**Kick-off: air gripper, 20 mm size**

Our customer sells automation components to machine builders and has them made under contract. It needs a pneumatic angular two-jaw gripper, double acting, for the 20 mm bore size of its range. It will pick and place small workpieces on assembly machines. Plan for 6,000 a year.

**Performance**
- Each finger swings from 15° open to 5° past parallel, within a degree.
- 0.70 N m on each finger at 0.5 MPa; workpieces up to 0.24 kg.
- 180 cycles a minute, continuous duty.
- Works from 0.1 to 0.6 MPa on filtered, unlubricated air.
- Speed can be set on the unit. No built-in adjuster may come out under pressure.

**Room and mass**
- At most 90 × 48 × 32 mm through the whole swing, without tube fittings.
- At most 230 g with fittings.

**Interfaces, fixed by machines in the field**
- M5 mounting threads: two in each broad face, 30 mm apart and 26.2 mm behind the front; two in one narrow side, 18.6 mm apart and 20.2 mm behind the front; two in the rear, on a 32 × 18 mm diagonal around a 21 H9 locating recess.
- Finger ends 8 × 10 mm, reaching 24 mm ahead of the front, gripping faces 12 mm apart when parallel. Two M4 jaw threads each, 5.2 mm from the tip and 9 mm further back.
- The customer's magnetic switches, in a groove in each narrow side: 5.2 mm mouth, 6.6 × 3.3 mm pocket, 9 mm deep.
- M5 air ports for 6 mm tube fittings.

**Environment:** indoors, damp air, occasional coolant mist.

**Cost:** a middle-priced industrial product. Cost matters, but not ahead of life.

**Making:** we are a general precision shop with machining, grinding and assembly. Regular suppliers cover castings, forgings, pressings, mouldings, profiles, sintered parts, springs, seals, heat treatment and coatings.

The designer's answer:

**1. What the fingers must deliver**

The outer jaw screw sits 23.3 mm from the finger's pivot, so 0.70 N m is 30 N per jaw there. With a jaw friction of 0.2, two jaws hold 2 × 0.2 × 30 = 12 N. A 0.24 kg part weighs 2.4 N, a fifth of that; the rest is for acceleration.

With a 9.9 mm rod, the ring area of a 20 mm piston is π/4 × (20² − 9.9²) = 237 mm². That gives 119 N at 0.5 MPa and 142 N at 0.6. The full bore gives 157 and 188 N.

**2. One piston is not enough**

Gripping faces 12 mm apart and fingers 8 mm thick put straight fingers' pivots 20 mm apart, so the piston works on a 10 mm lever. One piston that pulls to close then gives 59 N × 10 mm = 0.59 N m a finger with the jaws parallel, short even before friction. Pushing with its full bore it gives 0.79, which leaves little for friction. Two ways round it have drawbacks:

- **Longer lever.** Allowing for friction, I want about 0.9 N m, so 15 mm. The pivots move 5 mm outward and the fingers must be cranked back in.
- **Two pistons in tandem on one rod.** This gives 1.19 N m, but needs two fixed, sealed walls in the bore and more air passages. The whole pull also lands on the pivots.

I choose two opposed pistons, with closing air between them. Piston A pulls the fingers' inner arms back. Piston B slides on A's rod and pushes the fingers' heels forward, on a lever of 4.6 mm open and 6.4 mm closed. The ideal moment is 0.91 N m at 15° and 0.97 at the closed end. The target needs 77% of the lower value.

The two closing forces on a finger are equal and opposite, so its pivot carries mainly the grip reaction. The pivot's worst load comes when the jaws close on nothing at 0.6 MPa. B still pushes the heel with 71 N, and A's stopped pin holds the arm with 71 × 6.4 / 10 = 45 N in the same direction, 116 N together. On a 4 mm shaft through the finger that is about 3 MPa, so I use a plain greased pivot, its wear to be tested at full duty.

**3. Joining straight motion to swing**

A plain wedge pushes only one way, and the fingers must be driven both ways. Links add another joint per finger. Instead, each arm has an open slot that rides on a roller on A's centre pin. The pin moves 3.55 mm and the roller runs 10 to 10.35 mm from the pivot.

Both arms reach the same pin, so each is 2.4 mm thick and lies just off the middle plane. The second finger is the first turned over: one casting, 12,000 a year.

The heels bear on a thrust plate pressed onto piston B, through 7 mm rollers. At 71 N the line contact is about 400 MPa (0.418 × √(15.8 N/mm × 206,000 / 3.5)). Plate and rollers are therefore hardened steel, while both pistons stay aluminium.

**4. A body that is light and already has its grooves**

The body holds about 36 cm³ of metal: 97 g in aluminium, some 280 g in steel, which alone breaks the mass limit. The undercut switch grooves run lengthwise, so it starts as a 6063-T6 extrusion, 55 × 42 × 28 mm. Between groove floor and bore 2.0 mm remains, 1.5 mm where the bore is widened, and just under 1 mm at the circlip groove. Hard anodising gives the bore its wearing surface.

A 10 mm slot, 18 mm deep, holds the fingers. Its 9 mm cheeks carry the shafts.

**5. Getting seals past the slot**

The pistons go in from the front, and the slot's edges would cut their seals. The first 18.5 mm of the bore is therefore 21.05 mm wide; the free seals measure 20.7. A 30° cone then leads them in. The closing air hole ends in a ramped groove of the same diameter, so piston A's seal does not touch its edge on the way past.

**6. Air and speed setting**

The broad faces are for mounting and the rear carries the recess, so both ports go in a narrow side, above and below the switch groove.

Opening air runs from its port through a lengthwise drilling to a needle valve, back through a second drilling, and by a pocket into the room behind piston A. The pocket lies 45.5 to 47 mm from the front, behind A's whole travel. A pressed steel ball closes each drilling; at 0.6 MPa it bears about 3 N.

The needle enters its guide from the inside, and its 3.9 mm land cannot pass the guide's M3 thread. It goes from shut to open in two and a half turns and never stands proud. A bought flow controller on the other port sets the closing air.

**7. Stops and switching**

A urethane bumper between the pistons ends the opening stroke. An acetal cap stops piston A when the jaws close on nothing; at 0.6 MPa it then bears 142 + 2 × 45 = 232 N. A rubber magnet on piston A, ahead of its seal, works the switches.

**Making**

- Body: extruded, sawn, milled and bored, deburred, hard anodised, bore polished.
- Fingers: investment cast in 420 stainless for the damp air, machined, hardened, ground where they fit or run.
- Pistons: turned from 6061-T6 and hard anodised. A is also cross-drilled and forked.
- Finger shafts: 420, turned, hardened, ground.
- Centre pin and rollers: 16MnCr5, turned, case-hardened, ground.
- Thrust plate: C45, blanked, hardened, ground on its running face and in its bore.
- Cap: moulded acetal; the seal groove is turned so that no flash crosses the seal.
- Needle and guide: turned brass, nickel plated.
- Magnet and bumper: die cut from sheet.
- Bought: low-friction NBR piston and rod seals, O-rings, needle rollers, circlip, E-clip, set screws, balls, fittings.

**Assembly and service**

1. Press in both balls. Fit the needle's O-ring, screw the needle into its guide from the inside, then the guide into the body with thread locker.
2. Press the thrust plate onto piston B and fit its seals.
3. Fit seal, magnet and bumper to piston A. Slide B over the rod, then fit centre rollers, pin and E-clip.
4. Grease the bore and push both pistons in from the front.
5. Fit the cap with its O-ring, then the circlip, from the rear.
6. Fit each heel's roller on its needle roller, then swing each finger in from its side.
7. Drop in the shafts, lock them with set screws, and fit the two push-in fittings. Two 6 mm tubes are the only lines; there is no wiring unless switches are added.

For service, a shaft comes out by loosening its set screw and pushing through the 2.5 mm hole below it. The fingers then swing out to the sides, and the pistons come out through the front.

**Check against the brief**

| Target | Verdict |
|---|---|
| 15° open, 5° past parallel, ±1° | Nominally 15° and 4.9°. Not shown within 1°, which is 0.18 mm at the closed pin: tolerances, play and the bumper's squeeze are to be added up |
| 0.70 N m at 0.5 MPa | To be tested; 0.91 N m before friction at the worst angle |
| 0.24 kg | Met at rest if the moment is reached: 12 N against 2.4 N. That leaves 40 m/s² (9.6 / 0.24); the customer's acceleration is to be asked |
| 180 cycles a minute, continuous | To be tested; 0.05 s a stroke means 71 mm/s at piston A |
| 0.1 to 0.6 MPa | To be tested at the low end: 31 N opening against an estimated 19 N of seal break-out |
| Unlubricated air | Greased for life; wear to be tested |
| 90 × 48 × 32 mm | Met: 79.2 × 42.3 × 28 over the whole swing |
| 230 g | Met on estimate: 201 g with fittings |
| Mounting, jaws, switch grooves, ports | Met as drawn: M5 at 30, 18.6 and 32 × 18 mm; recess 21.025 mm anodised (H9: 21 to 21.052); finger ends 8 × 9.92 mm, 12 mm apart; grooves 5.2 mm wide, 9 mm deep |
| Switching by the magnet | To be tested with the customer's switches |
| Speed setting, captive adjuster | Met: the needle's land stops on the locked guide, and 7.5 N of air (0.6 × 12.6 mm²) puts under 1 MPa on its M6 thread |
| Damp air and mist | To be tested; rollers, their pins and the plate are not stainless and rely on grease |
| Cost | Not costed; suppliers' prices at 6,000 a year are needed before release |

Weak spots that stay open:

- The grip is lost when the air is vented. The customer must say whether a dropped part is a hazard; if so, a pilot-operated check valve has to hold the closing air.
- The needle throttles both directions: air in while opening, air out while closing. If separate speeds are wanted, a flow controller must replace the elbow and the needle stay fully open.
- The arm slot has 0.04 mm of play on its roller. Unloaded, that alone is 0.09 mm at the outer jaw screw (0.04 × 23.3 / 10). The clearances of pin, roller and shaft have yet to be summed with it.
- The ball plugs hold and seal by their press fit alone; each body needs a leak test at 0.6 MPa.

design.py (build123d, millimetres) builds the pieces and their assembly, and ends with product, the parts list, where each made piece names the folder of its shop programs. Its other words: bodies: what moves as one, the first standing still; joins: how the copies of a body hold; joints: a tree, each at 0 in the pose drawn; holds_by: the pair that keeps a setting, or hand, or load; flexible: thin and springy; stops: copies that meet at the end of a range; loops: pins that close a linkage; followers: pushed along until they touch; order: each copy with the way it comes from, and how far; show: about six seconds of the product at work; along: threaded on before the wire is fixed; in_place: wound, tied or threaded where it sits; yearly: how many are made in a year; spec: the ratings, loads, sizes and flows of such a product; turn: leaves its place by turning; drives: what moves each axis; tools: tool points with their payload. Part 1 of 2:

FILE: design.py
"""Pneumatic angular two-finger gripper: 20 mm bore, double acting, two pistons.

Air between the pistons closes it: piston A pulls the fingers' inner arms back while piston B pushes
their heels forward. Air behind piston A opens it. x runs from the body's front face to its rear.
"""

import math

from build123d import *


# Metric threads: diameter, pitch, tap drill
M3, M4, M5 = (3, 0.5, 2.5), (4, 0.7, 3.3), (5, 0.8, 4.2)
M3_FINE, M4_FINE, M6_FINE = (3, 0.35, 2.65), (4, 0.5, 3.5), (6, 0.5, 5.5)
HOLE_CHAMFER = 0.3  # lead-in of holes, slots and pins
DRILL_POINT = 140

# Body
BODY_L, BODY_W, BODY_H, CORNER_R, END_CHAMFER = 55, 42, 28, 0.5, 0.3
OVERALL_L = 79
# Bores are drawn as they are cut; the hard anodising closes a diameter by 0.025
BORE = 20
BORE_CUT = BORE + 0.04  # 20 H8 when anodised
MOUTH, MOUTH_CHAMFER = 21.05, 0.4  # both ends of the bore; at the rear it is the locating recess, 21 H9 when anodised
FRONT_MOUTH_L = 18.5  # carries the piston seals past the slot's edges
REAR_MOUTH_L, LEAD_ANGLE = 4, 30  # cones lead the seals from both mouths into the bore
SLOT_W, SLOT_L = 10, 18  # for the fingers
GROOVE_W, GROOVE_R = 5.2, 0.4  # for cylinder switches
GROOVE_DEPTH, GROOVE_POCKET_W, GROOVE_POCKET_H = 9, 6.6, 3.3
SHAFT_X, SHAFT_Y, SHAFT_HOLE = 4.5, 10, 4
SHAFT_DRILL, REAM_SHORT, KNOCK_OUT = 3.8, 0.5, 2.5  # each shaft stands on its hole's floor

# Mounting threads, M5 x 0.8, in the broad faces, the near side and the rear
FACE_HOLE_X, FACE_HOLE_PITCH = 26.2, 30
FACE_HOLE, FACE_THREAD_L = 4.3, 10  # through, and tapped from both ends
SIDE_HOLE_X, SIDE_HOLE_PITCH = 20.2, 18.6
SIDE_THREAD_L, SIDE_DRILL_L = 8, 10.5
REAR_HOLE_PITCH_Y, REAR_HOLE_PITCH_Z, REAR_THREAD_L, REAR_DRILL_L = 32, 18, 10, 12.5

# Set screws of the finger shafts, ISO 4026 M3
SET_SCREW_Z = -9.3
SET_SCREW_L = 6

# Air ways: M5 x 0.8 ports in the far side
CLOSE_PORT_X, PORT_Z = BODY_L - 22.2, 7.5  # above the groove
OPEN_PORT_X = BODY_L - 7.5  # below it
PORT_THREAD_L, PORT_DRILL_L, AIR_WAY = 5.5, 8.8, 1.5
PORT_RELIEF_W = 2.4  # the closing air way ends in a ramped groove as wide as the mouths, so that no seal touches its edge
# Opening air: port, feed drilling, needle, return drilling, and through a pocket into the room behind piston A
FEED_Y, FEED_Z, RETURN_Y = 12.8, -8.5, 9.2  # the feed enters below the needle's seal at every setting
POCKET_X, POCKET_W, POCKET_D, POCKET_REACH = 45.5, 1.5, 10.5, 13  # between piston A's travel and the cap's seal
BALL_D, BALL_SEAT, BALL_SEAT_L, BALL_DEPTH = 2.5, 2.47, 4.5, 3  # a ball plugs each drilling
NEEDLE_X, NEEDLE_Z = OPEN_PORT_X - 7, -9.5  # clear of the fitting's hexagon; a 3 mm driver passes the elbow when that is swivelled aside
NEEDLE_BORE, NEEDLE_BORE_L, NEEDLE_LEAD = 4, 8.8, 0.25  # for the needle's seal, below the tapped hole of its guide

# Fingers
OPEN_ANGLE = 15
SHUT_ANGLE = -5
FINGER_L = OVERALL_L - BODY_L + SHAFT_X
FINGER_T, FINGER_W, FINGER_CHAMFER = 8, 9.92, 0.4
JAW_HOLE_FIRST, JAW_HOLE_PITCH = 5.2, 9  # M4, for the user's jaws
HUB_R, SCALLOP_X, SCALLOP_R = 3.5, -5, 3  # the scallop clears the rod's fork
HEEL_START, HEEL_BLEND, HEEL_R = -4.5, 3, 3
ROLLER_X, ROLLER_Y = 4.5, -6  # the side roller's place on the heel
HEEL_SLOT_W, HEEL_SLOT_R, HEEL_SLOT_GAP = 5, 10, 0.4
ARM_W, ARM_L, ARM_BLEND, ARM_TIP, ARM_TIP_L = 9, 14.5, 2, 1.3, 2
ARM_LOW, ARM_HIGH = 0.1, 2.5  # the arms pass each other, one above and one below the middle
ARM_ROOT = 0.5  # radius where the arm's faces meet the hub
ARM_SLOT_W = 5  # the centre roller runs in it, 10 to 10.35 from the shaft
ARM_SLOT_END, ARM_SLOT_Y = 5.2, 8.7  # its round end is wider, and is the run-out of the ground flanks

# Pins and rollers
SHAFT_D, SHAFT_L, SHAFT_LEAD, SHAFT_LEAD_ANGLE = 3.97, 26, 0.9, 20
SHAFT_GROOVE = (3.4, 2.5)  # floor diameter and width; the set screw's point stands in it
CENTRE_PIN_D, CENTRE_PIN_HOLE = 2.96, 3  # a slip fit in the anodised hole
PIN_HEAD_D, PIN_HEAD_H = 4.2, 1
CENTRE_PIN_L, PIN_LEAD, PIN_END_PLAY = 11.8, 0.7, 0.1  # below the head; its tapered end lines up the rollers
PIN_CLIP_D, PIN_CLIP_T, PIN_CLIP_GAP, PIN_GROOVE = 4.5, 0.5, 1.6, (1.9, 0.55)  # E-clip DIN 6799 1.9 under the rod
NEEDLE_ROLLER_D, NEEDLE_ROLLER_L = 3.5, 9.8  # DIN 5402
NEEDLE_ROLLER_HOLE = 3.49  # a light press through the heel; the slot's cheeks cover both its ends
SIDE_ROLLER_D, SIDE_ROLLER_BORE, SIDE_ROLLER_L = 7, 3.55, 4.8
CENTRE_ROLLER_D, CENTRE_ROLLER_BORE, CENTRE_ROLLER_L = 4.96, 3, 2.55
ROLLER_CHAMFER = 0.15

# Sliding seals, NBR low-friction profiles, drawn free: outside, inside, width; their grooves: floor diameter, width
PISTON_SEAL, PISTON_GROOVE = (BORE, 14, 2.25), (14, 2.5)  # Z-section, which seals both ways
Z_BEAD, Z_WEB, Z_CROWN, Z_PRELOAD = 0.85, 0.8, 0.4, 0.35
ROD_SEAL, ROD_GROOVE = (14, 10, 2.8), (14, 3.15)  # U-cup, open to the room between the pistons
CUP_HEEL, CUP_LIP, CUP_PRELOAD, SEAL_EDGE = 1.2, 0.5, 0.25, 0.15

# Static seals, NBR O-rings: bore, cord; their grooves: floor diameter, width
CAP_SEAL, CAP_GROOVE = (17.5, 1.5), (17.6, 2)
NEEDLE_SEAL, NEEDLE_GROOVE = (2.2, 1), (2.3, 1.5)

# Piston A: a flange for the bumper, the magnet, and behind it the seal between two lands
ROD_D, ROD_NOSE, ROD_CHAMFER = 9.9, 2.8, 0.4  # the nose stands ahead of the centre pin
FORK_W = 5.3
ROD_L, FORK_L = 33.7, 9.3
PISTON_D, LAND, LAND_CHAMFER = 19.92, 1, 0.3  # 0.07 of play when anodised
MAGNET_D, MAGNET_BORE, MAGNET_T, MAGNET_SLIT, MAGNET_GROOVE_W = 19, 13, 3, 1, 3.15
FLANGE_D, FLANGE_L, HOLLOW_D, HOLLOW_L = 18.5, 1.5, 8, 7
BUMPER_D, BUMPER_BORE, BUMPER_T = 16, 9, 1.5  # in a neck of the rod

# Piston B and its thrust plate
PLATE_W, PLATE_H, PLATE_T, PLATE_R = 36, 9.4, 2.9, 1.5
PLATE_HUB, PLATE_BORE = 20, 13
SPIGOT_D, SPIGOT_L = 13.02, 2.7  # pressed into the plate, 0.045 tight when anodised
RELIEF_D, RELIEF_L = 10.3, 5  # the press fit closes the spigot by 0.04, so it stands clear of the rod
ROD_BORE, NECK_D, NECK_L = 10, 17, 4
ROD_GROOVE_AT, B_LAND = 7, 2.5  # from piston B's rear face

# Rear cap and circlip, DIN 472 21 x 1
CLIP_T, CLIP_GROOVE, CLIP_GROOVE_W, CLIP_EDGE = 1, 22.1, 1.2, 1.5  # 22 H11 x 1.1 H13 when anodised
CLIP_B, CLIP_LUG, CLIP_HOLE, CLIP_GAP = 2.4, 4.2, 2, 5
CAP_FLANGE, CAP_D, CAP_FLOOR, CAP_CORE = 20.8, 19.8, 2.5, 14.6
CAP_GROOVE_AT, CAP_LAND, CAP_DRAFT, CAP_FILLET = 2.5, 1, 1, 0.5
CAP_PLAY = 0.3  # to its seat, so that the circlip always enters; the air keeps it against the circlip
CROWN_D, CROWN_NOTCH, CROWN_NOTCHES = 17.6, 3, 4  # stops piston A and lets air behind it

# Speed needle. It is screwed into its guide from the inside, so its land stops on the guide. The guide is screwed into the body, M6 x 0.5, and locked.
# Forced onto its seat with 0.45 N m, the needle pushes with 650 N on a thread that holds 3 kN at least, and turns the guide tighter.
# Forced against its stop, its slot gives way by 0.6 N m, and the guide would loosen only at 1.1.
GUIDE_L, GUIDE_THREAD_L, GUIDE_NOSE, GUIDE_SINK = 4, 2.5, 5.3, 0.1  # the plain nose seats on the floor of the tapped hole
GUIDE_NOTCHES, NOTCH_W, NOTCH_DEPTH, NOTCH_ROOT = 4, 1, 1, 4  # in the rim, for a 5.4 mm peg bit; the needle's screwdriver finds no grip in them
NEEDLE_LAND_D, NEEDLE_LAND_L, NEEDLE_CHAMFER = 3.9, 2.9, 0.15  # carries the seal
NEEDLE_RELIEF = (2.5, 1.1)
NEEDLE_STEM, NEEDLE_TIP, NEEDLE_TAPER_L, NEEDLE_L = 1.9, 1, 1.5, 9.2
NEEDLE_SLOT_W, NEEDLE_SLOT_DEPTH = 1, 0.7
NEEDLE_SET = 2  # turns off its seat; half a turn more opens it fully

# Push-in fittings, M5 for 6 mm tube: a flow controller on the closing port, an extended elbow on the opening port
TUBE, STEM_D = 6, 8.4
SOCKET_NECK, SOCKET_FROM, SOCKET_TO, SOCKET_BLEND, SOCKET_EDGE = 7.6, 8, 18, 1.2, 0.7
COLLAR_T, COLLAR_GAP, COLLAR_EDGE = 1.2, 0.7, 0.5
CONTROLLER_SOCKET, CONTROLLER_COLLAR, ELBOW_SOCKET, ELBOW_COLLAR = 11.4, 10.6, 12.4, 12
RING_D, RING_H, RING_AT, CONTROLLER_AIM = 9.4, 5.5, 12.5, 12
ADJUSTER_H, ADJUSTER_FLUTE, ADJUSTER_TURN = 5.5, 0.9, 15
ELBOW_AXIS_H, ELBOW_AIM = 27.5, 164
FITTING_WAY, FITTING_THREAD_L, FITTING_HEX, FITTING_HEX_H = 2.5, 3.5, 8, 3
WASHER_D, WASHER_T, SWIVEL_D, ELBOW_LEG, ADJUSTER_STEM_L = 7.6, 0.5, 6, 8, 1.3
SLEEVE_D, SLEEVE_L, BARB_D, BARB_L = 7.6, 4, 8.4, 1  # hold the collar in its barrel


def slope(angle):
    return math.tan(math.radians(angle))


def roller_offset(angle):
    """A side roller's centre from its shaft, for the near finger opened by angle."""
    return Vector(ROLLER_X, ROLLER_Y).rotate(Axis.Z, angle)


# Places along the bore, with the fingers open
AXIS_Z = BODY_H / 2
LEAD_L = (MOUTH - BORE_CUT) / 2 / slope(LEAD_ANGLE)
PIN_X = SHAFT_X - SHAFT_Y * slope(OPEN_ANGLE)
STROKE_A = SHAFT_Y * (slope(OPEN_ANGLE) - slope(SHUT_ANGLE))
STROKE_B = roller_offset(OPEN_ANGLE).X - roller_offset(SHUT_ANGLE).X
ROD_X = PIN_X - ROD_NOSE
MAGNET_AT = ROD_L + FLANGE_L
SEAL_A_AT = MAGNET_AT + MAGNET_GROOVE_W + LAND
PISTON_A_L = SEAL_A_AT + PISTON_GROOVE[1] + LAND
PLATE_X = SHAFT_X + roller_offset(OPEN_ANGLE).X + SIDE_ROLLER_D / 2
PISTON_B_X = PLATE_X + PLATE_T - SPIGOT_L
PISTON_B_L = round(ROD_X + ROD_L - BUMPER_T - PISTON_B_X, 1)
SEAL_B_AT = PISTON_B_L - B_LAND - PISTON_GROOVE[1]
ROD_SEAL_AT = PISTON_B_L - ROD_GROOVE_AT - ROD_GROOVE[1]
CAP_X = BODY_L - CLIP_EDGE - CLIP_T  # its outer face
CAP_L = round(CAP_X - (ROD_X + PISTON_A_L + STROKE_A), 1)
CAP_SEAT_AT = CAP_X - (BODY_L - REAR_MOUTH_L) + (MOUTH - CAP_FLANGE) / 2 / slope(LEAD_ANGLE) - CAP_PLAY
PORT_RELIEF = [CLOSE_PORT_X + side * PORT_RELIEF_W / 2 for side in (-1, 1)]

# Places along the needle, the shafts and the centre pin
SEAT_DEPTH = NEEDLE_BORE_L + (NEEDLE_BORE - AIR_WAY) / 2 / slope(DRILL_POINT / 2)
GUIDE_TAP_L = GUIDE_THREAD_L + 1.5 * M6_FINE[1]
NEEDLE_THREAD_L = GUIDE_L - NEEDLE_RELIEF[1]
NEEDLE_GROOVE_AT = GUIDE_L + (NEEDLE_LAND_L - NEEDLE_GROOVE[1]) / 2
NEEDLE_SHUT = SEAT_DEPTH - NEEDLE_L + NEEDLE_TAPER_L * (AIR_WAY - NEEDLE_TIP) / (NEEDLE_STEM - NEEDLE_TIP)
NEEDLE_Y = BODY_W / 2 - NEEDLE_SHUT + NEEDLE_SET * M3_FINE[1]  # its head
SET_THREAD_L = BODY_W / 2 - SHAFT_Y
SHAFT_END_D = SHAFT_D - 2 * SHAFT_LEAD * slope(SHAFT_LEAD_ANGLE)
SHAFT_DRILL_L = (BODY_H + SHAFT_L) / 2 - (SHAFT_DRILL - SHAFT_END_D) / 2 / slope(DRILL_POINT / 2)
SHAFT_GROOVE_AT = SHAFT_L / 2 + SET_SCREW_Z - SHAFT_GROOVE[1] / 2
PIN_GROOVE_AT = -ROD_D - PIN_END_PLAY - PIN_GROOVE[1]
PIN_END_D = CENTRE_PIN_D - 2 * PIN_LEAD * slope(LEAD_ANGLE)

# Hole patterns, and places on the finger
SHAFTS = [(SHAFT_X, side * SHAFT_Y) for side in (-1, 1)]
FACE_HOLES = [(FACE_HOLE_X, side * FACE_HOLE_PITCH / 2) for side in (-1, 1)]
SIDE_HOLES = [(SIDE_HOLE_X, -BODY_W / 2, side * SIDE_HOLE_PITCH / 2) for side in (-1, 1)]
REAR_HOLES = [(BODY_L, side * REAR_HOLE_PITCH_Y / 2, side * REAR_HOLE_PITCH_Z / 2) for side in (-1, 1)]
SET_HOLES = [(SHAFT_X, side * BODY_W / 2, SET_SCREW_Z) for side in (-1, 1)]
CLOSE_PORT = (CLOSE_PORT_X, BODY_W / 2, PORT_Z)
OPEN_PORT = (OPEN_PORT_X, BODY_W / 2, -PORT_Z)
NEEDLE_HOLE = (NEEDLE_X, BODY_W / 2, NEEDLE_Z)
LINK_HOLES = [(BODY_L, FEED_Y, FEED_Z), (BODY_L, RETURN_Y, NEEDLE_Z)]
LINK_L = BODY_L - NEEDLE_X
SEAT_WAY_L = BODY_W / 2 - RETURN_Y + AIR_WAY / 2 + HOLE_CHAMFER
POCKET_AT = Vector(RETURN_Y, NEEDLE_Z).normalized() * (POCKET_REACH - POCKET_D / 2)
AIR_WAY_L = BODY_W / 2 - math.sqrt((BORE / 2) ** 2 - (PORT_Z + AIR_WAY / 2) ** 2) + HOLE_CHAMFER
JAW_HOLES = [-FINGER_L + JAW_HOLE_FIRST + k * JAW_HOLE_PITCH for k in range(2)]
SCALLOP_END = SCALLOP_X - math.sqrt(SCALLOP_R**2 - (SCALLOP_R - FINGER_T / 2 + HUB_R) ** 2)
HEEL_SLOT_AT = Vector(ROLLER_X, ROLLER_Y) + Vector(ROLLER_X, ROLLER_Y).normalized() * (HEEL_SLOT_R - SIDE_ROLLER_D / 2 - HEEL_SLOT_GAP)

UP = (Align.CENTER, Align.CENTER, Align.MIN)
DOWN = (Align.CENTER, Align.CENTER, Align.MAX)


def turned(points):
    """A closed half section (r, z), to be revolved about z."""
    with BuildSketch(Plane.XZ) as section:
        Polygon(*points, align=None)
    return section.sketch


def hole_tool(*steps):
    """What a stepped hole takes away below z = 0. Steps are (diameter, depth, drilled); a drilled one ends in the drill's point."""
    radii = [d / 2 for d, _, _ in steps] + [0]
    points = [(0, 0), (radii[0] + HOLE_CHAMFER, 0), (radii[0], -HOLE_CHAMFER)]
    for (_, depth, drilled), r, next_r in zip(steps, radii, radii[1:]):
        points += [(r, -depth), (next_r, -depth - drilled * (r - next_r) / slope(DRILL_POINT / 2))]
    with BuildPart() as tool:
        revolve(turned(points), Axis.Z)
    return tool.part


def slot_section(width, depth):
    """A slot that runs in along y from a face at y = 0, with a lead-in on both cheeks."""
    cheek = [(width / 2 + HOLE_CHAMFER, 0), (width / 2, HOLE_CHAMFER), (width / 2, depth)]
    with BuildSketch() as section:
        Polygon(*cheek, *[(-x, y) for x, y in cheek[::-1]], align=None)
    return section.sketch


def facing(at, normal):
    """A place on a face, with z out of the metal."""
    return Plane(origin=at, z_dir=normal).location


def body_section():
    """The extrusion's outline, (y, z), with a switch groove in each narrow side."""
    floor, pocket, mouth = BODY_W / 2 - GROOVE_DEPTH, GROOVE_POCKET_W / 2, GROOVE_W / 2
    wall = [(floor, pocket), (floor + GROOVE_POCKET_H, pocket), (floor + GROOVE_POCKET_H + pocket - mouth, mouth), (BODY_W / 2, mouth)]
    with BuildSketch() as section:
        RectangleRounded(BODY_W, BODY_H, CORNER_R)
        with PolarLocations(0, 2):
            Polygon(*[(y, -z) for y, z in wall], *wall[::-1], align=None, mode=Mode.SUBTRACT)
        fillet(section.vertices().filter_by_position(Axis.Y, -GROOVE_POCKET_W, GROOVE_POCKET_W), GROOVE_R)
    return section.sketch


def make_body():
    r, mouth, clip = BORE_CUT / 2, MOUTH / 2, BODY_L - CLIP_EDGE
    thread, _, core = M5
    relief_front, relief_rear = PORT_RELIEF
    face_thread = hole_tool((thread, FACE_THREAD_L, False), (FACE_HOLE, BODY_H / 2, False))
    shaft_hole = hole_tool((SHAFT_HOLE, SHAFT_DRILL_L - REAM_SHORT, False), (SHAFT_DRILL, SHAFT_DRILL_L, True))
    knock_out = hole_tool((KNOCK_OUT, BODY_H - SHAFT_L, False))
    side_thread = hole_tool((thread, SIDE_THREAD_L, False), (core, SIDE_DRILL_L, True))
    rear_thread = hole_tool((thread, REAR_THREAD_L, False), (core, REAR_DRILL_L, True))
    set_thread = hole_tool((M3[0], SET_THREAD_L, False))
    close_port = hole_tool((thread, PORT_THREAD_L, False), (core, PORT_DRILL_L, True), (AIR_WAY, AIR_WAY_L, True))
    open_port = hole_tool((thread, PORT_THREAD_L, False), (core, PORT_DRILL_L, True))
    needle_hole = hole_tool((M6_FINE[0], GUIDE_TAP_L, False), (M6_FINE[2], GUIDE_L, False), (NEEDLE_BORE, NEEDLE_BORE_L, True), (AIR_WAY, SEAT_WAY_L, True))
    link = hole_tool((BALL_SEAT, BALL_SEAT_L, True), (AIR_WAY, LINK_L, True))
    with BuildPart() as body:
        extrude(Plane.YZ * body_section(), BODY_L)
        chamfer(body.faces().filter_by(Axis.X).edges(), END_CHAMFER)
        with BuildSketch():  # the bore, with its mouths, lead-ins, circlip groove and the relief at the closing port
            Polygon((0, 0), (BODY_L, 0), (BODY_L, mouth + MOUTH_CHAMFER), (BODY_L - MOUTH_CHAMFER, mouth),
                    (clip, mouth), (clip, CLIP_GROOVE / 2), (clip - CLIP_GROOVE_W, CLIP_GROOVE / 2), (clip - CLIP_GROOVE_W, mouth),
                    (BODY_L - REAR_MOUTH_L, mouth), (BODY_L - REAR_MOUTH_L - LEAD_L, r),
                    (relief_rear + LEAD_L, r), (relief_rear, mouth), (relief_front, mouth), (relief_front - LEAD_L, r),
                    (FRONT_MOUTH_L + LEAD_L, r), (FRONT_MOUTH_L, mouth), (MOUTH_CHAMFER, mouth), (0, mouth + MOUTH_CHAMFER), align=None)
        revolve(axis=Axis.X, mode=Mode.SUBTRACT)
        extrude(Plane(origin=(0, 0, 0), x_dir=(0, 0, 1), z_dir=(0, 1, 0)) * slot_section(SLOT_W, SLOT_L), BODY_W, both=True, mode=Mode.SUBTRACT)
        for side, tool in ((-1, knock_out), (1, shaft_hole)):
            with Locations(*[facing((x, y, side * BODY_H / 2), (0, 0, side)) for x, y in SHAFTS]):
                add(tool, mode=Mode.SUBTRACT)
            with Locations(*[facing((x, y, side * BODY_H / 2), (0, 0, side)) for x, y in FACE_HOLES]):
                add(face_thread, mode=Mode.SUBTRACT)
        with Locations(*[facing(at, (0, -1, 0)) for at in SIDE_HOLES]):
            add(side_thread, mode=Mode.SUBTRACT)
        with Locations(*[facing(at, (0, at[1], 0)) for at in SET_HOLES]):
            add(set_thread, mode=Mode.SUBTRACT)
        with Locations(*[facing(at, (1, 0, 0)) for at in REAR_HOLES]):
            add(rear_thread, mode=Mode.SUBTRACT)
        for at, tool in ((CLOSE_PORT, close_port), (OPEN_PORT, open_port), (NEEDLE_HOLE, needle_hole)):
            with Locations(facing(at, (0, 1, 0))):
                add(tool, mode=Mode.SUBTRACT)
        with Locations(facing((NEEDLE_X, BODY_W / 2 - GUIDE_L, NEEDLE_Z), (0, -1, 0))):  # lead-in for the needle's seal
            Cone(NEEDLE_BORE / 2 + NEEDLE_LEAD, 0, (NEEDLE_BORE / 2 + NEEDLE_LEAD) / slope(LEAD_ANGLE), align=UP, mode=Mode.SUBTRACT)
        with Locations(*[facing(at, (1, 0, 0)) for at in LINK_HOLES]):
            add(link, mode=Mode.SUBTRACT)
        with BuildSketch(Plane.YZ.offset(POCKET_X)):  # the pocket that opens the return drilling into the bore
            with Locations(POCKET_AT):
                Circle(POCKET_D / 2)
        extrude(amount=POCKET_W, mode=Mode.SUBTRACT)
    return body.part


def hub_tangent():
    """Where the finger's straight back leaves the hub, and its direction toward the heel."""
    roller = Vector(ROLLER_X, ROLLER_Y)
    normal = roller.normalized().rotate(Axis.Z, math.degrees(math.acos((HUB_R - HEEL_R) / roller.length)))
    return normal * HUB_R, normal.rotate(Axis.Z, -90)


def finger_outline():
    """Jaw, hub and heel: the part of a finger that fills the slot. The shaft is the origin, the gripping face looks to +y."""
    half, roller = FINGER_T / 2, Vector(ROLLER_X, ROLLER_Y)
    reach = roller - Vector(HEEL_START, -half)
    flare = roller + reach.normalized().rotate(Axis.Z, -90 - math.degrees(math.asin(HEEL_R / reach.length))) * HEEL_R
    back = hub_tangent()[0].normalized()
    with BuildSketch() as outline:
        with BuildLine():
            Polyline((SCALLOP_END, half), (-FINGER_L, half), (-FINGER_L, -half), (HEEL_START, -half), flare)
            ThreePointArc(flare, roller + roller.normalized() * HEEL_R, roller + back * HEEL_R)
            Line(roller + back * HEEL_R, back * HUB_R)
            RadiusArc(back * HUB_R, (0, HUB_R), -HUB_R)
            Line((0, HUB_R), (SCALLOP_X, HUB_R))
            RadiusArc((SCALLOP_X, HUB_R), (SCALLOP_END, half), SCALLOP_R)
        make_face()
        fillet(outline.vertices().sort_by_distance((HEEL_START, -half, 0))[0], HEEL_BLEND)
    return outline.sketch


def arm_outline():
    """A finger's inner arm, before it is slotted."""
    half, face = ARM_W / 2, FINGER_T / 2
    with BuildSketch() as outline:
        Polygon((-FINGER_T, 0), (0, ROLLER_Y / 2), (half, ROLLER_Y / 2), (half, ARM_L - ARM_TIP_L), (half - ARM_TIP, ARM_L), (ARM_TIP - half, ARM_L),
                (-half, ARM_L - ARM_TIP_L), (-half, face), (-FINGER_T, face), align=None)
        fillet(outline.vertices().sort_by_distance((-half, face, 0))[0], ARM_BLEND)
    return outline.sketch


def finger_arm():
    """The arm's plate, with a radius along both its roots."""
    with BuildPart() as room:  # what is milled away round the hub, on either side of the arm
        with BuildSketch():
            Rectangle(OVERALL_L, BODY_W)
            add(finger_outline(), mode=Mode.SUBTRACT)
        extrude(amount=FINGER_W / 2, both=True)
        fillet([edge for face in room.faces().filter_by(Axis.Z) for edge in face.inner_wires()[0].edges()], ARM_ROOT)
    with BuildPart() as arm:
        extrude(Plane.XY.offset(ARM_LOW - ARM_ROOT) * arm_outline(), ARM_HIGH - ARM_LOW + 2 * ARM_ROOT)
        with Locations((0, 0, ARM_HIGH + FINGER_W / 2), (0, 0, ARM_LOW - FINGER_W / 2)):
            add(room.part, mode=Mode.SUBTRACT)
    return arm.part


def tip_corners():
    """What the chamfers on the tip's upright edges take away."""
    with BuildSketch() as corners:
        with Locations(*[(-FINGER_L, side * (FINGER_T / 2 + 1 - FINGER_CHAMFER)) for side in (-1, 1)]):
            RegularPolygon(1, 4)
    return corners.sketch


def make_finger():
    half, arm = ARM_SLOT_W / 2, finger_arm()
    jaw_thread = hole_tool((M4[0], FINGER_T / 2, False))
    with BuildPart() as finger:
        extrude(finger_outline(), FINGER_W / 2, both=True)
        chamfer(finger.faces().filter_by(Axis.Z).edges(), FINGER_CHAMFER)
        extrude(tip_corners(), FINGER_W, both=True, mode=Mode.SUBTRACT)
        add(arm)
        with BuildSketch():  # the slot for the centre roller, with a lead-in
            with Locations((0, ARM_SLOT_Y)):
                Circle(ARM_SLOT_END / 2)
            Polygon((-half, ARM_SLOT_Y), (half, ARM_SLOT_Y), (half, ARM_L - HOLE_CHAMFER), (half + HOLE_CHAMFER, ARM_L),
                    (-half - HOLE_CHAMFER, ARM_L), (-half, ARM_L - HOLE_CHAMFER), align=None)
        extrude(amount=FINGER_W, mode=Mode.SUBTRACT)
        with Locations(HEEL_SLOT_AT):
            Cylinder(HEEL_SLOT_R, HEEL_SLOT_W, mode=Mode.SUBTRACT)
        for side in (-1, 1):
            with Locations(facing((0, 0, side * FINGER_W / 2), (0, 0, side))):
                CounterSinkHole(SHAFT_HOLE / 2, SHAFT_HOLE / 2 + HOLE_CHAMFER, FINGER_W / 2, 90)
            with Locations(facing((ROLLER_X, ROLLER_Y, side * FINGER_W / 2), (0, 0, side))):
                CounterSinkHole(NEEDLE_ROLLER_HOLE / 2, NEEDLE_ROLLER_HOLE / 2 + HOLE_CHAMFER, FINGER_W / 2, 90)
            with Locations(*[facing((x, side * FINGER_T / 2, 0), (0, side, 0)) for x in JAW_HOLES]):
                add(jaw_thread, mode=Mode.SUBTRACT)
    return finger.part


def groove(floor, width, at, outer=BORE):
    """The half section of a groove round a turned piece."""
    return turned([(floor / 2, at), (outer / 2, at), (outer / 2, at + width), (floor / 2, at + width)])


def make_finger_shaft():
    """z = 0 is the lower end, which stands on the floor of its hole."""
    r, floor, edge = SHAFT_D / 2, SHAFT_GROOVE[0] / 2, HOLE_CHAMFER
    low, high, flank = SHAFT_GROOVE_AT, SHAFT_GROOVE_AT + SHAFT_GROOVE[1], r - floor
    with BuildPart() as shaft:
        revolve(turned([(0, 0), (SHAFT_END_D / 2, 0), (r, SHAFT_LEAD), (r, low - flank), (floor, low), (floor, high), (r, high + flank),
                        (r, SHAFT_L - edge), (r - edge, SHAFT_L), (0, SHAFT_L)]), Axis.Z)
    return shaft.part


def make_centre_pin():
    """z = 0 is the underside of the head."""
    r, head, edge = CENTRE_PIN_D / 2, PIN_HEAD_D / 2, HOLE_CHAMFER
    with BuildPart() as piece:
        revolve(turned([(0, -CENTRE_PIN_L), (PIN_END_D / 2, -CENTRE_PIN_L), (r, PIN_LEAD - CENTRE_PIN_L), (r, -ROLLER_CHAMFER), (r + ROLLER_CHAMFER, 0),
                        (head, 0), (head, PIN_HEAD_H - edge), (head - edge, PIN_HEAD_H), (0, PIN_HEAD_H)]), Axis.Z)
        revolve(groove(*PIN_GROOVE, PIN_GROOVE_AT), Axis.Z, mode=Mode.SUBTRACT)
    return piece.part


def roller(d, bore, length):
    """Alike at both ends, so that it goes in either way up."""
    with BuildPart() as piece:
        Cylinder(d / 2, length, align=UP)
        chamfer(piece.edges().filter_by(GeomType.CIRCLE), ROLLER_CHAMFER)
        Hole(bore / 2)
        chamfer(piece.edges().filter_by(GeomType.CIRCLE).group_by(SortBy.RADIUS)[0], HOLE_CHAMFER)
    return piece.part


def make_side_roller():
    return roller(SIDE_ROLLER_D, SIDE_ROLLER_BORE, SIDE_ROLLER_L)


def make_centre_roller():
    return roller(CENTRE_ROLLER_D, CENTRE_ROLLER_BORE, CENTRE_ROLLER_L)


def make_piston_a():
    """z runs from the forked end of the rod to the rear; the centre pin lies along x."""
    rod, r, flange, edge = ROD_D / 2, PISTON_D / 2, FLANGE_D / 2, LAND_CHAMFER
    land = MAGNET_AT + MAGNET_GROOVE_W
    hollow = hole_tool((HOLLOW_D, HOLLOW_L, True))
    with BuildPart() as piston:
        revolve(turned([(0, 0), (rod - ROD_CHAMFER, 0), (rod, ROD_CHAMFER), (rod, ROD_L), (flange - edge, ROD_L), (flange, ROD_L + edge), (flange, land),
                        (r, land), (r, PISTON_A_L - edge), (r - edge, PISTON_A_L), (0, PISTON_A_L)]), Axis.Z)
        revolve(groove(BUMPER_BORE, BUMPER_T, ROD_L - BUMPER_T), Axis.Z, mode=Mode.SUBTRACT)
        revolve(groove(*PISTON_GROOVE, SEAL_A_AT), Axis.Z, mode=Mode.SUBTRACT)
        revolve(groove(MAGNET_BORE, MAGNET_GROOVE_W, MAGNET_AT), Axis.Z, mode=Mode.SUBTRACT)
        with Locations((0, 0, PISTON_A_L)):
            add(hollow, mode=Mode.SUBTRACT)
        with Locations(facing((-rod, 0, ROD_NOSE), (-1, 0, 0))):
            CounterSinkHole(CENTRE_PIN_HOLE / 2, CENTRE_PIN_HOLE / 2 + HOLE_CHAMFER, ROD_D, 90)
        extrude(Plane.XZ * slot_section(FORK_W, FORK_L), ROD_D, both=True, mode=Mode.SUBTRACT)
    return piston.part


def make_piston_b():
    """z runs from the spigot's end to the rear."""
    bore, spigot, neck, r, edge = ROD_BORE / 2, SPIGOT_D / 2, NECK_D / 2, PISTON_D / 2, LAND_CHAMFER
    land, relief = SPIGOT_L + NECK_L, RELIEF_D / 2
    with BuildPart() as piston:
        revolve(turned([(relief, 0), (spigot - edge, 0), (spigot, edge), (spigot, SPIGOT_L), (neck, SPIGOT_L), (neck, land), (r - edge, land), (r, land + edge),
                        (r, PISTON_B_L - edge), (r - edge, PISTON_B_L), (bore + edge, PISTON_B_L), (bore, PISTON_B_L - edge),
                        (bore, RELIEF_L + edge), (relief, RELIEF_L)]), Axis.Z)
        revolve(groove(*PISTON_GROOVE, SEAL_B_AT), Axis.Z, mode=Mode.SUBTRACT)
        with Locations((0, 0, ROD_SEAL_AT)):
            Cylinder(ROD_GROOVE[0] / 2, ROD_GROOVE[1], align=UP, mode=Mode.SUBTRACT)
    return piston.part


def plate_outline():
    with BuildSketch() as outline:
        Rectangle(PLATE_H, PLATE_W)
        Circle(PLATE_HUB / 2)
        fillet(outline.vertices().filter_by(lambda v: abs(v.Y) > PLATE_H / 2), PLATE_R)
    return outline.sketch


def make_thrust_plate():
    """The rollers run on z = 0; the wings lie along y."""
    with BuildPart() as plate:
        extrude(plate_outline(), PLATE_T)
        with Locations((0, 0, PLATE_T)):
            CounterSinkHole(PLATE_BORE / 2, PLATE_BORE / 2 + LAND_CHAMFER, PLATE_T, 90)
    return plate.part


def make_magnet():
    """Ferrite-filled rubber, slit so that it opens over the piston's flange."""
    with BuildPart() as magnet:
        with BuildSketch():
            Circle(MAGNET_D / 2)
            Circle(MAGNET_BORE / 2, mode=Mode.SUBTRACT)
            Rectangle(MAGNET_D, MAGNET_SLIT, align=(Align.MIN, Align.CENTER), mode=Mode.SUBTRACT)
        extrude(amount=MAGNET_T)
    return magnet.part


def make_bumper():
    with BuildPart() as bumper:
        Cylinder(BUMPER_D / 2, BUMPER_T, align=UP)
        Hole(BUMPER_BORE / 2)
    return bumper.part


def cap_moulding():
    """The cap before its seal groove is turned. z runs from its outer face into the bore."""
    flange, r, crown, core, lean = CAP_FLANGE / 2, CAP_D / 2, CROWN_D / 2, CAP_CORE / 2, slope(CAP_DRAFT)
    rim = CAP_GROOVE_AT + CAP_GROOVE[1] + CAP_LAND
    with BuildPart() as cap:
        revolve(turned([(0, 0), (flange, 0), (flange, CAP_SEAT_AT), (r, CAP_SEAT_AT + (flange - r) / slope(LEAD_ANGLE)), (r, rim - LAND_CHAMFER), (r - LAND_CHAMFER, rim),
                        (crown, rim), (crown - lean * (CAP_L - rim), CAP_L), (core + lean * (CAP_L - CAP_FLOOR), CAP_L), (core, CAP_FLOOR), (0, CAP_FLOOR)]), Axis.Z)
        fillet(cap.edges().filter_by(GeomType.CIRCLE).sort_by(SortBy.RADIUS)[0], CAP_FILLET)
        with BuildSketch(Plane.XY.offset(rim)):
            with PolarLocations((crown + core) / 2, CROWN_NOTCHES):
                Rectangle(CROWN_NOTCH, CROWN_NOTCH)
        extrude(amount=CAP_L - rim, mode=Mode.SUBTRACT)
    return cap.part


def make_cap():
    moulding = cap_moulding()
    with BuildPart() as cap:
        add(moulding)
        revolve(groove(*CAP_GROOVE, CAP_GROOVE_AT), Axis.Z, mode=Mode.SUBTRACT)
    return cap.part


def make_speed_needle():
    """z runs from the slotted end to the tip."""
    land, shank, stem, edge = NEEDLE_LAND_D / 2, M3_FINE[0] / 2, NEEDLE_STEM / 2, NEEDLE_CHAMFER
    end = GUIDE_L + NEEDLE_LAND_L
    with BuildPart() as needle:
        revolve(turned([(0, 0), (shank - edge, 0), (shank, edge), (shank, GUIDE_L), (land, GUIDE_L), (land, end - edge), (land - edge, end),
                        (stem, end), (stem, NEEDLE_L - NEEDLE_TAPER_L), (NEEDLE_TIP / 2, NEEDLE_L), (0, NEEDLE_L)]), Axis.Z)
        revolve(groove(*NEEDLE_GROOVE, NEEDLE_GROOVE_AT), Axis.Z, mode=Mode.SUBTRACT)
        revolve(groove(*NEEDLE_RELIEF, NEEDLE_THREAD_L), Axis.Z, mode=Mode.SUBTRACT)
        Box(NEEDLE_BORE, NEEDLE_SLOT_W, NEEDLE_SLOT_DEPTH, align=UP, mode=Mode.SUBTRACT)
    return needle.part


def make_needle_guide():
    """z runs from its outer face, which is flush with the body, to the face that seats in the body and stops the needle."""
    r, nose, bore, edge = M6_FINE[0] / 2, GUIDE_NOSE / 2, M3_FINE[0] / 2, HOLE_CHAMFER
    with BuildPart() as guide:
        revolve(turned([(bore, 0), (r - edge, 0), (r, edge), (r, GUIDE_THREAD_L - (r - nose)), (nose, GUIDE_THREAD_L), (nose, GUIDE_L),
                        (bore + GUIDE_SINK, GUIDE_L), (bore, GUIDE_L - GUIDE_SINK)]), Axis.Z)
        with BuildSketch():
            with PolarLocations(NOTCH_ROOT / 2, GUIDE_NOTCHES):
                SlotOverall(r, NOTCH_W, align=(Align.MIN, Align.CENTER))
        extrude(amount=NOTCH_DEPTH, mode=Mode.SUBTRACT)
    return guide.part


# Bought parts


def make_piston_seal():
    """Two beads on a slanted web, which bends and so presses the crown lightly on the bore. z = 0 is its middle."""
    outer, inner, half = PISTON_SEAL[0] / 2 + Z_PRELOAD, PISTON_SEAL[1] / 2, PISTON_SEAL[2] / 2
    low, high, rim = inner + Z_BEAD, outer - Z_BEAD, outer - Z_CROWN
    with BuildPart() as seal:
        with BuildSketch(Plane.XZ) as section:
            with BuildLine():
                Polyline((rim, half), (high, half), (low, Z_WEB - half), (low, half), (inner, half),
                         (inner, -half), (low, -half), (high, half - Z_WEB), (high, -half), (rim, -half))
                ThreePointArc((rim, -half), (outer, 0), (rim, half))
            make_face()
            fillet(section.vertices(), SEAL_EDGE)
        revolve(axis=Axis.Z)
    return seal.part


def make_rod_seal():
    """z = 0 is the heel; the lips open to +z."""
    outer, inner, width = ROD_SEAL[0] / 2, ROD_SEAL[1] / 2, ROD_SEAL[2]
    middle, half = (outer + inner) / 2, (outer - inner) / 2
    lip = [(half - SEAL_EDGE, 0), (half - SEAL_EDGE, CUP_HEEL), (half + CUP_PRELOAD, width - CUP_PRELOAD), (half, width),
           (half + CUP_PRELOAD - CUP_LIP, width), (half - SEAL_EDGE - CUP_LIP, CUP_HEEL)]
    with BuildPart() as seal:
        revolve(turned([*[(middle + r, z) for r, z in lip], *[(middle - r, z) for r, z in lip[::-1]]]), Axis.Z)
    return seal.part


def o_ring(bore, cord):
    with BuildPart() as ring:
        Torus((bore + cord) / 2, cord / 2)
    return ring.part


def make_cap_seal():
    return o_ring(*CAP_SEAL)


def make_needle_seal():
    return o_ring(*NEEDLE_SEAL)


def make_needle_roller():
    with BuildPart() as piece:
        Cylinder(NEEDLE_ROLLER_D / 2, NEEDLE_ROLLER_L, align=UP)
        chamfer(piece.edges().filter_by(GeomType.CIRCLE), HOLE_CHAMFER)
    return piece.part


def make_pin_clip():
    """It opens to +x."""
    r, gap = PIN_CLIP_D / 2, PIN_CLIP_GAP / 2
    with BuildPart() as clip:
        with BuildSketch():
            Circle(r)
            Circle(PIN_GROOVE[0] / 2, mode=Mode.SUBTRACT)
            Polygon((0, -gap), (gap, -gap), (r, -1.5 * gap), (r, 1.5 * gap), (gap, gap), (0, gap), align=None, mode=Mode.SUBTRACT)
            with PolarLocations(PIN_GROOVE[0] / 2, 2, start_angle=115, angular_range=260):
                Circle(0.7 * gap, mode=Mode.SUBTRACT)
        extrude(amount=PIN_CLIP_T)
    return clip.part


def make_ball_plug():
    with BuildPart() as ball:
        Sphere(BALL_D / 2)
    return ball.part


def make_set_screw():
    d = M3[0]
    with BuildPart() as screw:
        Cylinder(d / 2, SET_SCREW_L, align=DOWN)
        chamfer(screw.edges().sort_by(Axis.Z)[0], 0.12 * d)
        with BuildSketch():
            RegularPolygon(d / 4, 6, major_radius=False)
        extrude(amount=-0.65 * d, mode=Mode.SUBTRACT)
    return screw.part


def make_circlip():
    outer = CLIP_GROOVE / 2
    reach, across = outer - CLIP_LUG + CLIP_HOLE, CLIP_GAP / 2 + CLIP_HOLE  # a plier hole from the ring's middle, and from the gap's
    turn = math.asin(across / reach)
    with BuildPart() as ring:
        with BuildSketch() as flat:
            Circle(outer + CLIP_B)
            with Locations((0, -0.2 * CLIP_B)):
                Circle(outer - 0.8 * CLIP_B, mode=Mode.SUBTRACT)  # the ring thins towards its lugs
            with Locations(Location((0, 0, 0), (0, 0, math.degrees(turn)))):
                with Locations((-CLIP_GAP / 4, -outer)):
                    Rectangle(2 * CLIP_HOLE + CLIP_GAP / 2, 2 * CLIP_LUG)
            mirror(about=Plane.YZ)
            Circle(outer, mode=Mode.INTERSECT)
            Rectangle(CLIP_GAP, 2 * outer, align=(Align.CENTER, Align.MAX), mode=Mode.SUBTRACT)
            fillet(flat.vertices(), 0.2 * CLIP_B)
            with Locations(*[(side * across, -reach * math.cos(turn)) for side in (-1, 1)]):
                Circle(CLIP_HOLE / 2, mode=Mode.SUBTRACT)
        extrude(amount=CLIP_T)
    return ring.part


def fitting_stud(stem_top, swivel_l):
    """Thread, hexagon, stem and the journal that the plastic body swivels on. z = 0 is the port's face."""
    with BuildPart() as stud:
        Cylinder(M5[0] / 2, FITTING_THREAD_L, align=DOWN)
        chamfer(stud.edges().sort_by(Axis.Z)[0], M5[1] / 2)
        Cylinder(M5[0] / 2, WASHER_T, align=UP)
        with BuildSketch(Plane.XY.offset(WASHER_T)):
            RegularPolygon(FITTING_HEX / 2, 6, major_radius=False, rotation=30)
        extrude(amount=FITTING_HEX_H)
        with Locations((0, 0, stem_top)):
            Cylinder(STEM_D / 2, stem_top - WASHER_T - FITTING_HEX_H, align=DOWN)
            Cylinder(SWIVEL_D / 2, swivel_l, align=UP)
        Hole(FITTING_WAY / 2)
    return stud.part


def make_fitting_washer():
    with BuildPart() as washer:
        Cylinder(WASHER_D / 2, WASHER_T, align=UP)
        Hole(M5[0] / 2)
    return washer.part


def tube_socket(d):
    """The barrel that takes a 6 mm tube, along z from the swivel's axis."""
    neck, r = SOCKET_NECK / 2, d / 2
    with BuildPart() as socket:
        revolve(turned([(0, 0), (neck, 0), (neck, SOCKET_FROM), (r, SOCKET_FROM), (r, SOCKET_TO),
                        (SLEEVE_D / 2, SOCKET_TO), (SLEEVE_D / 2, SOCKET_TO - SLEEVE_L), (TUBE / 2, SOCKET_TO - SLEEVE_L), (TUBE / 2, RING_D / 2), (0, RING_D / 2)]), Axis.Z)
        shoulder, end = socket.edges().filter_by(GeomType.CIRCLE).group_by(SortBy.RADIUS)[-1].sort_by(Axis.Z)
        fillet(shoulder, SOCKET_BLEND)
        fillet(end, SOCKET_EDGE)
        with Locations((0, 0, SOCKET_TO - SLEEVE_L)):
            Cylinder(BARB_D / 2, BARB_L + COLLAR_GAP, align=UP, mode=Mode.SUBTRACT)
    return socket.part


def release_collar(d):
    """z = 0 is the end of the barrel."""
    with BuildPart() as collar:
        with Locations((0, 0, COLLAR_GAP)):
            Cylinder(d / 2, COLLAR_T, align=UP)
            fillet(collar.edges().sort_by(Axis.Z)[-1], COLLAR_EDGE)
            Cylinder(SLEEVE_D / 2, SLEEVE_L, align=DOWN)
        with Locations((0, 0, COLLAR_GAP - SLEEVE_L)):
            Cylinder(BARB_D / 2, BARB_L, align=UP)
        with Locations((0, 0, COLLAR_GAP + COLLAR_T)):
            CounterSinkHole(TUBE / 2, TUBE / 2 + SOCKET_EDGE, COLLAR_T + SLEEVE_L, 90)
    return collar.part


def make_controller_collar():
    return release_collar(CONTROLLER_COLLAR)


def make_elbow_collar():
    return release_collar(ELBOW_COLLAR)


def make_controller_stem():
    stud = fitting_stud(RING_AT, RING_H)
    with BuildPart() as stem:
        add(stud)
        with Locations(facing((0, 0, RING_AT + RING_H / 2), (1, 0, 0))):
            Hole(FITTING_WAY / 2)
        with Locations((0, 0, RING_AT + RING_H)):
            Hole(M4_FINE[0] / 2, ADJUSTER_STEM_L)
    return stem.part


def make_controller_body():
    socket, outward = tube_socket(CONTROLLER_SOCKET), facing((0, 0, RING_AT + RING_H / 2), (1, 0, 0))
    with BuildPart() as body:
        with Locations(outward):
            add(socket)
        Cylinder(RING_D / 2, 2 * RING_AT + RING_H, align=UP, mode=Mode.SUBTRACT)
        with Locations((0, 0, RING_AT)):
            Cylinder(RING_D / 2, RING_H, align=UP)
        Hole(SWIVEL_D / 2)
        with Locations(outward):
            Cylinder(FITTING_WAY / 2, SOCKET_FROM, align=UP, mode=Mode.SUBTRACT)
    return body.part


def make_controller_adjuster():
    with BuildPart() as adjuster:
        with BuildSketch():
            RegularPolygon(FITTING_HEX / 2, 6, major_radius=False)
            with PolarLocations(FITTING_HEX / 2, 6, start_angle=30):
                Circle(ADJUSTER_FLUTE / 2, mode=Mode.SUBTRACT)
        extrude(amount=ADJUSTER_H)
        Cylinder(M4_FINE[0] / 2, ADJUSTER_STEM_L, align=DOWN)
    return adjuster.part


def make_elbow_stud():
    return fitting_stud(ELBOW_AXIS_H - ELBOW_LEG, ELBOW_LEG / 2)


def make_elbow_body():
    socket, outward = tube_socket(ELBOW_SOCKET), facing((0, 0, ELBOW_AXIS_H), (1, 0, 0))
    with BuildPart() as body:
        with Locations((0, 0, ELBOW_AXIS_H - ELBOW_LEG)):
            Cylinder(RING_D / 2, ELBOW_LEG + RING_D / 2, align=UP)
            fillet(body.edges().sort_by(Axis.Z)[-1], SOCKET_EDGE)
            Cylinder(SWIVEL_D / 2, ELBOW_LEG / 2, align=UP, mode=Mode.SUBTRACT)
        with Locations(outward):
            add(socket)
            Cylinder(FITTING_WAY / 2, SOCKET_FROM, align=UP, mode=Mode.SUBTRACT)
        Cylinder(FITTING_WAY / 2, ELBOW_AXIS_H + FITTING_WAY, align=UP, mode=Mode.SUBTRACT)
    return body.part


# Places in the product


def on_axis(x):
    """A turned piece on the bore's axis, its z to the rear."""
    return Location((x, 0, AXIS_Z), (0, 90, 0))


def on_port(port, aim):
    """A fitting on its port; aim turns its barrel from the rear upward."""
    return Plane(origin=Vector(port) + Vector(0, 0, AXIS_Z), x_dir=Vector(1, 0, 0).rotate(Axis.Y, -aim), z_dir=(0, 1, 0)).location

NEAR = Location((SHAFT_X, -SHAFT_Y, AXIS_Z), (0, 0, OPEN_ANGLE))
FAR = Location((SHAFT_X, SHAFT_Y, AXIS_Z), (180, 0, OPEN_ANGLE))
NEEDLE, GUIDE = (facing((NEEDLE_X, y, AXIS_Z + NEEDLE_Z), (0, -1, 0)) for y in (NEEDLE_Y, BODY_W / 2))
CONTROLLER, ELBOW = on_port(CLOSE_PORT, CONTROLLER_AIM), on_port(OPEN_PORT, ELBOW_AIM)
CONTROLLER_MOUTH = CONTROLLER * facing((SOCKET_TO, 0, RING_AT + RING_H / 2), (1, 0, 0))
ELBOW_MOUTH = ELBOW * facing((SOCKET_TO, 0, ELBOW_AXIS_H), (1, 0, 0))

if __name__ == "__main__":
    finger, shaft, set_screw = make_finger(), make_finger_shaft(), make_set_screw()
    side_roller, needle_roller, centre_roller = make_side_roller(), make_needle_roller(), make_centre_roller()
    piston_seal, washer, ball_plug = make_piston_seal(), make_fitting_washer(), make_ball_plug()
    assembly = Compound(children=[
        Location((0, 0, AXIS_Z)) * make_body(),  # Body-1
        *[place * finger for place in (NEAR, FAR)],  # Finger
        *[place * Location((ROLLER_X, ROLLER_Y, -SIDE_ROLLER_L / 2)) * side_roller for place in (NEAR, FAR)],  # Side roller
        *[place * Location((ROLLER_X, ROLLER_Y, -NEEDLE_ROLLER_L / 2)) * needle_roller for place in (NEAR, FAR)],  # Needle roller
        *[Location((x, y, AXIS_Z - SHAFT_L / 2)) * shaft for x, y in SHAFTS],  # Finger shaft
        *[facing((SHAFT_X, side * (SHAFT_Y + SHAFT_GROOVE[0] / 2 + SET_SCREW_L), AXIS_Z + SET_SCREW_Z), (0, side, 0)) * set_screw for side in (-1, 1)],  # Set screw
        on_axis(ROD_X) * make_piston_a(),  # Piston A-1
        Location((PIN_X, 0, AXIS_Z + ROD_D / 2)) * make_centre_pin(),  # Centre pin-1
        Location((PIN_X, 0, AXIS_Z + ROD_D / 2 + PIN_GROOVE_AT)) * make_pin_clip(),  # Pin clip-1
        *[Location((PIN_X, 0, AXIS_Z + side * (ARM_LOW + ARM_HIGH) / 2 - CENTRE_ROLLER_L / 2)) * centre_roller for side in (1, -1)],  # Centre roller
        on_axis(ROD_X + ROD_L - BUMPER_T) * make_bumper(),  # Bumper-1
        on_axis(ROD_X + MAGNET_AT + (MAGNET_GROOVE_W - MAGNET_T) / 2) * make_magnet(),  # Magnet-1
        on_axis(ROD_X + SEAL_A_AT + PISTON_GROOVE[1] / 2) * piston_seal,  # Piston seal-1
        on_axis(PISTON_B_X) * make_piston_b(),  # Piston B-1
        on_axis(PLATE_X) * make_thrust_plate(),  # Thrust plate-1
        on_axis(PISTON_B_X + SEAL_B_AT + PISTON_GROOVE[1] / 2) * piston_seal,  # Piston seal-2
        on_axis(PISTON_B_X + ROD_SEAL_AT) * make_rod_seal(),  # Rod seal-1
        facing((CAP_X, 0, AXIS_Z), (-1, 0, 0)) * make_cap(),  # Cap-1
        on_axis(CAP_X - CAP_GROOVE_AT - CAP_GROOVE[1] / 2) * make_cap_seal(),  # Cap seal-1
        on_axis(CAP_X) * make_circlip(),  # Circlip-1
        NEEDLE * make_speed_needle(),  # Speed needle-1
        NEEDLE * Location((0, 0, NEEDLE_GROOVE_AT + NEEDLE_GROOVE[1] / 2)) * make_needle_seal(),  # Needle seal-1
        GUIDE * make_needle_guide(),  # Needle guide-1
        *[Location((x - BALL_DEPTH, y, AXIS_Z + z)) * ball_plug for x, y, z in LINK_HOLES],  # Ball plug
        CONTROLLER * make_controller_stem(),  # Controller stem-1
        CONTROLLER * washer,  # Controller washer-1
        CONTROLLER * make_controller_body(),  # Controller body-1
        CONTROLLER * Location((0, 0, RING_AT + RING_H), (0, 0, ADJUSTER_TURN)) * make_controller_adjuster(),  # Controller adjuster-1
        CONTROLLER_MOUTH * make_controller_collar(),  # Controller collar-1
        ELBOW * make_elbow_stud(),  # Elbow stud-1
        ELBOW * washer,  # Elbow washer-1
        ELBOW * make_elbow_body(),  # Elbow body-1
        ELBOW_MOUTH * make_elbow_collar(),  # Elbow collar-1
    ])


def point(place, x=0, y=0, z=0):
    return list((place * Location((x, y, z))).position)


def thread(size, start, end, male=False):
    return {"male": male, "d": size[0], "pitch": size[1], "from": list(start), "to": list(end)}


RATED_BAR, MOST_BAR = 5, 6
RING_AREA = math.pi / 4 * (BORE**2 - ROD_D**2)  # of each piston, closing
RATED_FORCE, MOST_FORCE = (round(RING_AREA * bar / 10) for bar in (RATED_BAR, MOST_BAR))
GRIP_MOMENT = 0.7  # N m a finger at the rated pressure, after friction
GRIP_AT = FINGER_L - JAW_HOLE_FIRST
MOST_GRIP = round(GRIP_MOMENT * 1000 / GRIP_AT * MOST_BAR / RATED_BAR)  # N on a finger, at its outer thread
NEEDLE_SEATED = NEEDLE_SET * 360  # degrees to its seat
NEEDLE_OPEN = -360 * (BODY_W / 2 - NEEDLE_Y) / M3_FINE[1]  # and to its stop on the guide
SWING = OPEN_ANGLE - SHUT_ANGLE
STROKE_TIME = 0.05  # seconds; the gripper is rated for 180 cycles a minute
PIN = [PIN_X, 0, AXIS_Z]
FLOW_CONTROLLER = "elbow flow controller M5, 6 mm tube, long stem, 10 bar"
EXTENDED_ELBOW = "extended push-in elbow M5, 6 mm tube, swivelling, 10 bar"
STUD_THREAD = [thread(M5, (0, 0, 0), (0, 0, -FITTING_THREAD_L), male=True)]

product = {
    "name": "Pneumatic angular two-finger gripper, 20 mm bore, double acting",
    "yearly": 6000,
    "pieces": {
        "Body": {"folder": "body", "material": "aluminium 6063-T6", "finish": "anodised aluminium",
                 "threads": [thread(M6_FINE, NEEDLE_HOLE, Vector(NEEDLE_HOLE) - Vector(0, GUIDE_TAP_L, 0))]},
        "Finger": {"folder": "finger", "material": "stainless steel 420", "finish": "steel"},
        "Finger shaft": {"folder": "finger_shaft", "material": "stainless steel 420", "finish": "blackened steel"},
        "Side roller": {"folder": "side_roller", "material": "case-hardening steel 16MnCr5", "finish": "blackened steel"},
        "Centre roller": {"folder": "centre_roller", "material": "case-hardening steel 16MnCr5", "finish": "blackened steel"},
        "Centre pin": {"folder": "centre_pin", "material": "case-hardening steel 16MnCr5", "finish": "blackened steel"},
        "Piston A": {"folder": "piston_a", "material": "aluminium 6061-T6", "finish": "anodised aluminium"},
        "Piston B": {"folder": "piston_b", "material": "aluminium 6061-T6", "finish": "anodised aluminium"},
        "Thrust plate": {"folder": "thrust_plate", "material": "steel C45", "finish": "steel"},
        "Magnet": {"folder": "magnet", "material": "rubber NBR", "finish": "black rubber"},  # filled with ferrite and magnetised
        "Bumper": {"folder": "bumper", "material": "rubber", "finish": "#c9a45c plastic"},  # urethane rubber
        "Cap": {"folder": "cap", "material": "acetal (POM)", "finish": "black plastic"},
        "Speed needle": {"folder": "speed_needle", "material": "brass C360", "finish": "nickel",
                         "threads": [thread(M3_FINE, (0, 0, 0), (0, 0, NEEDLE_THREAD_L), male=True)]},
        "Needle guide": {"folder": "needle_guide", "material": "brass C360", "finish": "nickel",
                         "threads": [thread(M3_FINE, (0, 0, 0), (0, 0, GUIDE_L)), thread(M6_FINE, (0, 0, 0), (0, 0, GUIDE_THREAD_L), male=True)]},
        "Needle roller": {"bought": "needle roller DIN 5402 3.5 x 9.8, hardened and ground", "material": "bearing steel 100Cr6", "finish": "steel", "grams": 0.73},
        "Set screw": {"bought": f"ISO4026 M3x{SET_SCREW_L}", "finish": "blackened steel"},
        "Pin clip": {"bought": f"DIN6799 {PIN_GROOVE[0]}", "finish": "blackened spring steel"},
        "Ball plug": {"bought": f"BALL {BALL_D}"},
        "Circlip": {"bought": "bore circlip DIN 472 21 x 1, groove 22 x 1.1", "material": "spring steel", "finish": "blackened spring steel", "grams": 0.95, "flexible": True},
        "Piston seal": {"bought": "pneumatic piston seal {} x {} x {}, low-friction Z-section, NBR, 10 bar".format(*PISTON_SEAL),
                        "material": "rubber NBR", "finish": "black rubber", "grams": 0.35},
        "Rod seal": {"bought": "pneumatic rod seal {1} x {0} x {2}, low-friction u-cup, NBR, 10 bar".format(*ROD_SEAL),
                     "material": "rubber NBR", "finish": "black rubber", "grams": 0.17},
        "Cap seal": {"bought": "ORING {}x{}".format(*CAP_SEAL), "material": "rubber NBR"},
        "Needle seal": {"bought": "ORING {}x{}".format(*NEEDLE_SEAL), "material": "rubber NBR"},
        "Controller stem": {"bought": FLOW_CONTROLLER, "material": "brass", "finish": "nickel", "grams": 6.5,
                            "threads": [*STUD_THREAD, thread(M4_FINE, (0, 0, RING_AT + RING_H), (0, 0, RING_AT + RING_H - ADJUSTER_STEM_L))]},
        "Controller washer": {"bought": FLOW_CONTROLLER, "material": "rubber NBR", "finish": "black rubber", "grams": 0.02},
        "Controller body": {"bought": FLOW_CONTROLLER, "material": "pbt", "finish": "white plastic", "grams": 1.4},
        "Controller adjuster": {"bought": FLOW_CONTROLLER, "material": "brass", "finish": "nickel", "grams": 2,
                                "threads": [thread(M4_FINE, (0, 0, 0), (0, 0, -ADJUSTER_STEM_L), male=True)]},
        "Controller collar": {"bought": FLOW_CONTROLLER, "material": "pom", "finish": "white plastic", "grams": 0.2},
        "Elbow stud": {"bought": EXTENDED_ELBOW, "material": "brass", "finish": "nickel", "grams": 9, "threads": STUD_THREAD},
        "Elbow washer": {"bought": EXTENDED_ELBOW, "material": "rubber NBR", "finish": "black rubber", "grams": 0.02},
        "Elbow body": {"bought": EXTENDED_ELBOW, "material": "pbt", "finish": "white plastic", "grams": 2},
        "Elbow collar": {"bought": EXTENDED_ELBOW, "material": "pom", "finish": "white plastic", "grams": 0.2},
    },
    "bodies": {
        "body": ["Body-1"],
        "piston A": ["Piston A-1", "Centre pin-1", "Pin clip-1", "Bumper-1", "Magnet-1", "Piston seal-1"],
        "piston B": ["Piston B-1", "Thrust plate-1", "Piston seal-2", "Rod seal-1"],
        "near finger": ["Finger-1", "Needle roller-1"],
        "far finger": ["Finger-2", "Needle roller-2"],
        "near side roller": ["Side roller-1"],
        "far side roller": ["Side roller-2"],
        "upper centre roller": ["Centre roller-1"],
        "lower centre roller": ["Centre roller-2"],
        "needle": ["Speed needle-1", "Needle seal-1"],
    },
    "joins": [
        ["Thrust plate-1", "Piston B-1", "press"],
        ["Needle roller-1", "Finger-1", "press"],
        ["Needle roller-2", "Finger-2", "press"],
        ["Needle guide-1", "Body-1", "glue"],  # high-strength thread locker, a dry coat on the M6 thread, so that none runs into the needle's
        *[[f"Ball plug-{k}", "Body-1", "press"] for k in (1, 2)],
        *[[f"Set screw-{k}", "Body-1", "glue"] for k in (1, 2)],  # removable thread locker
    ],
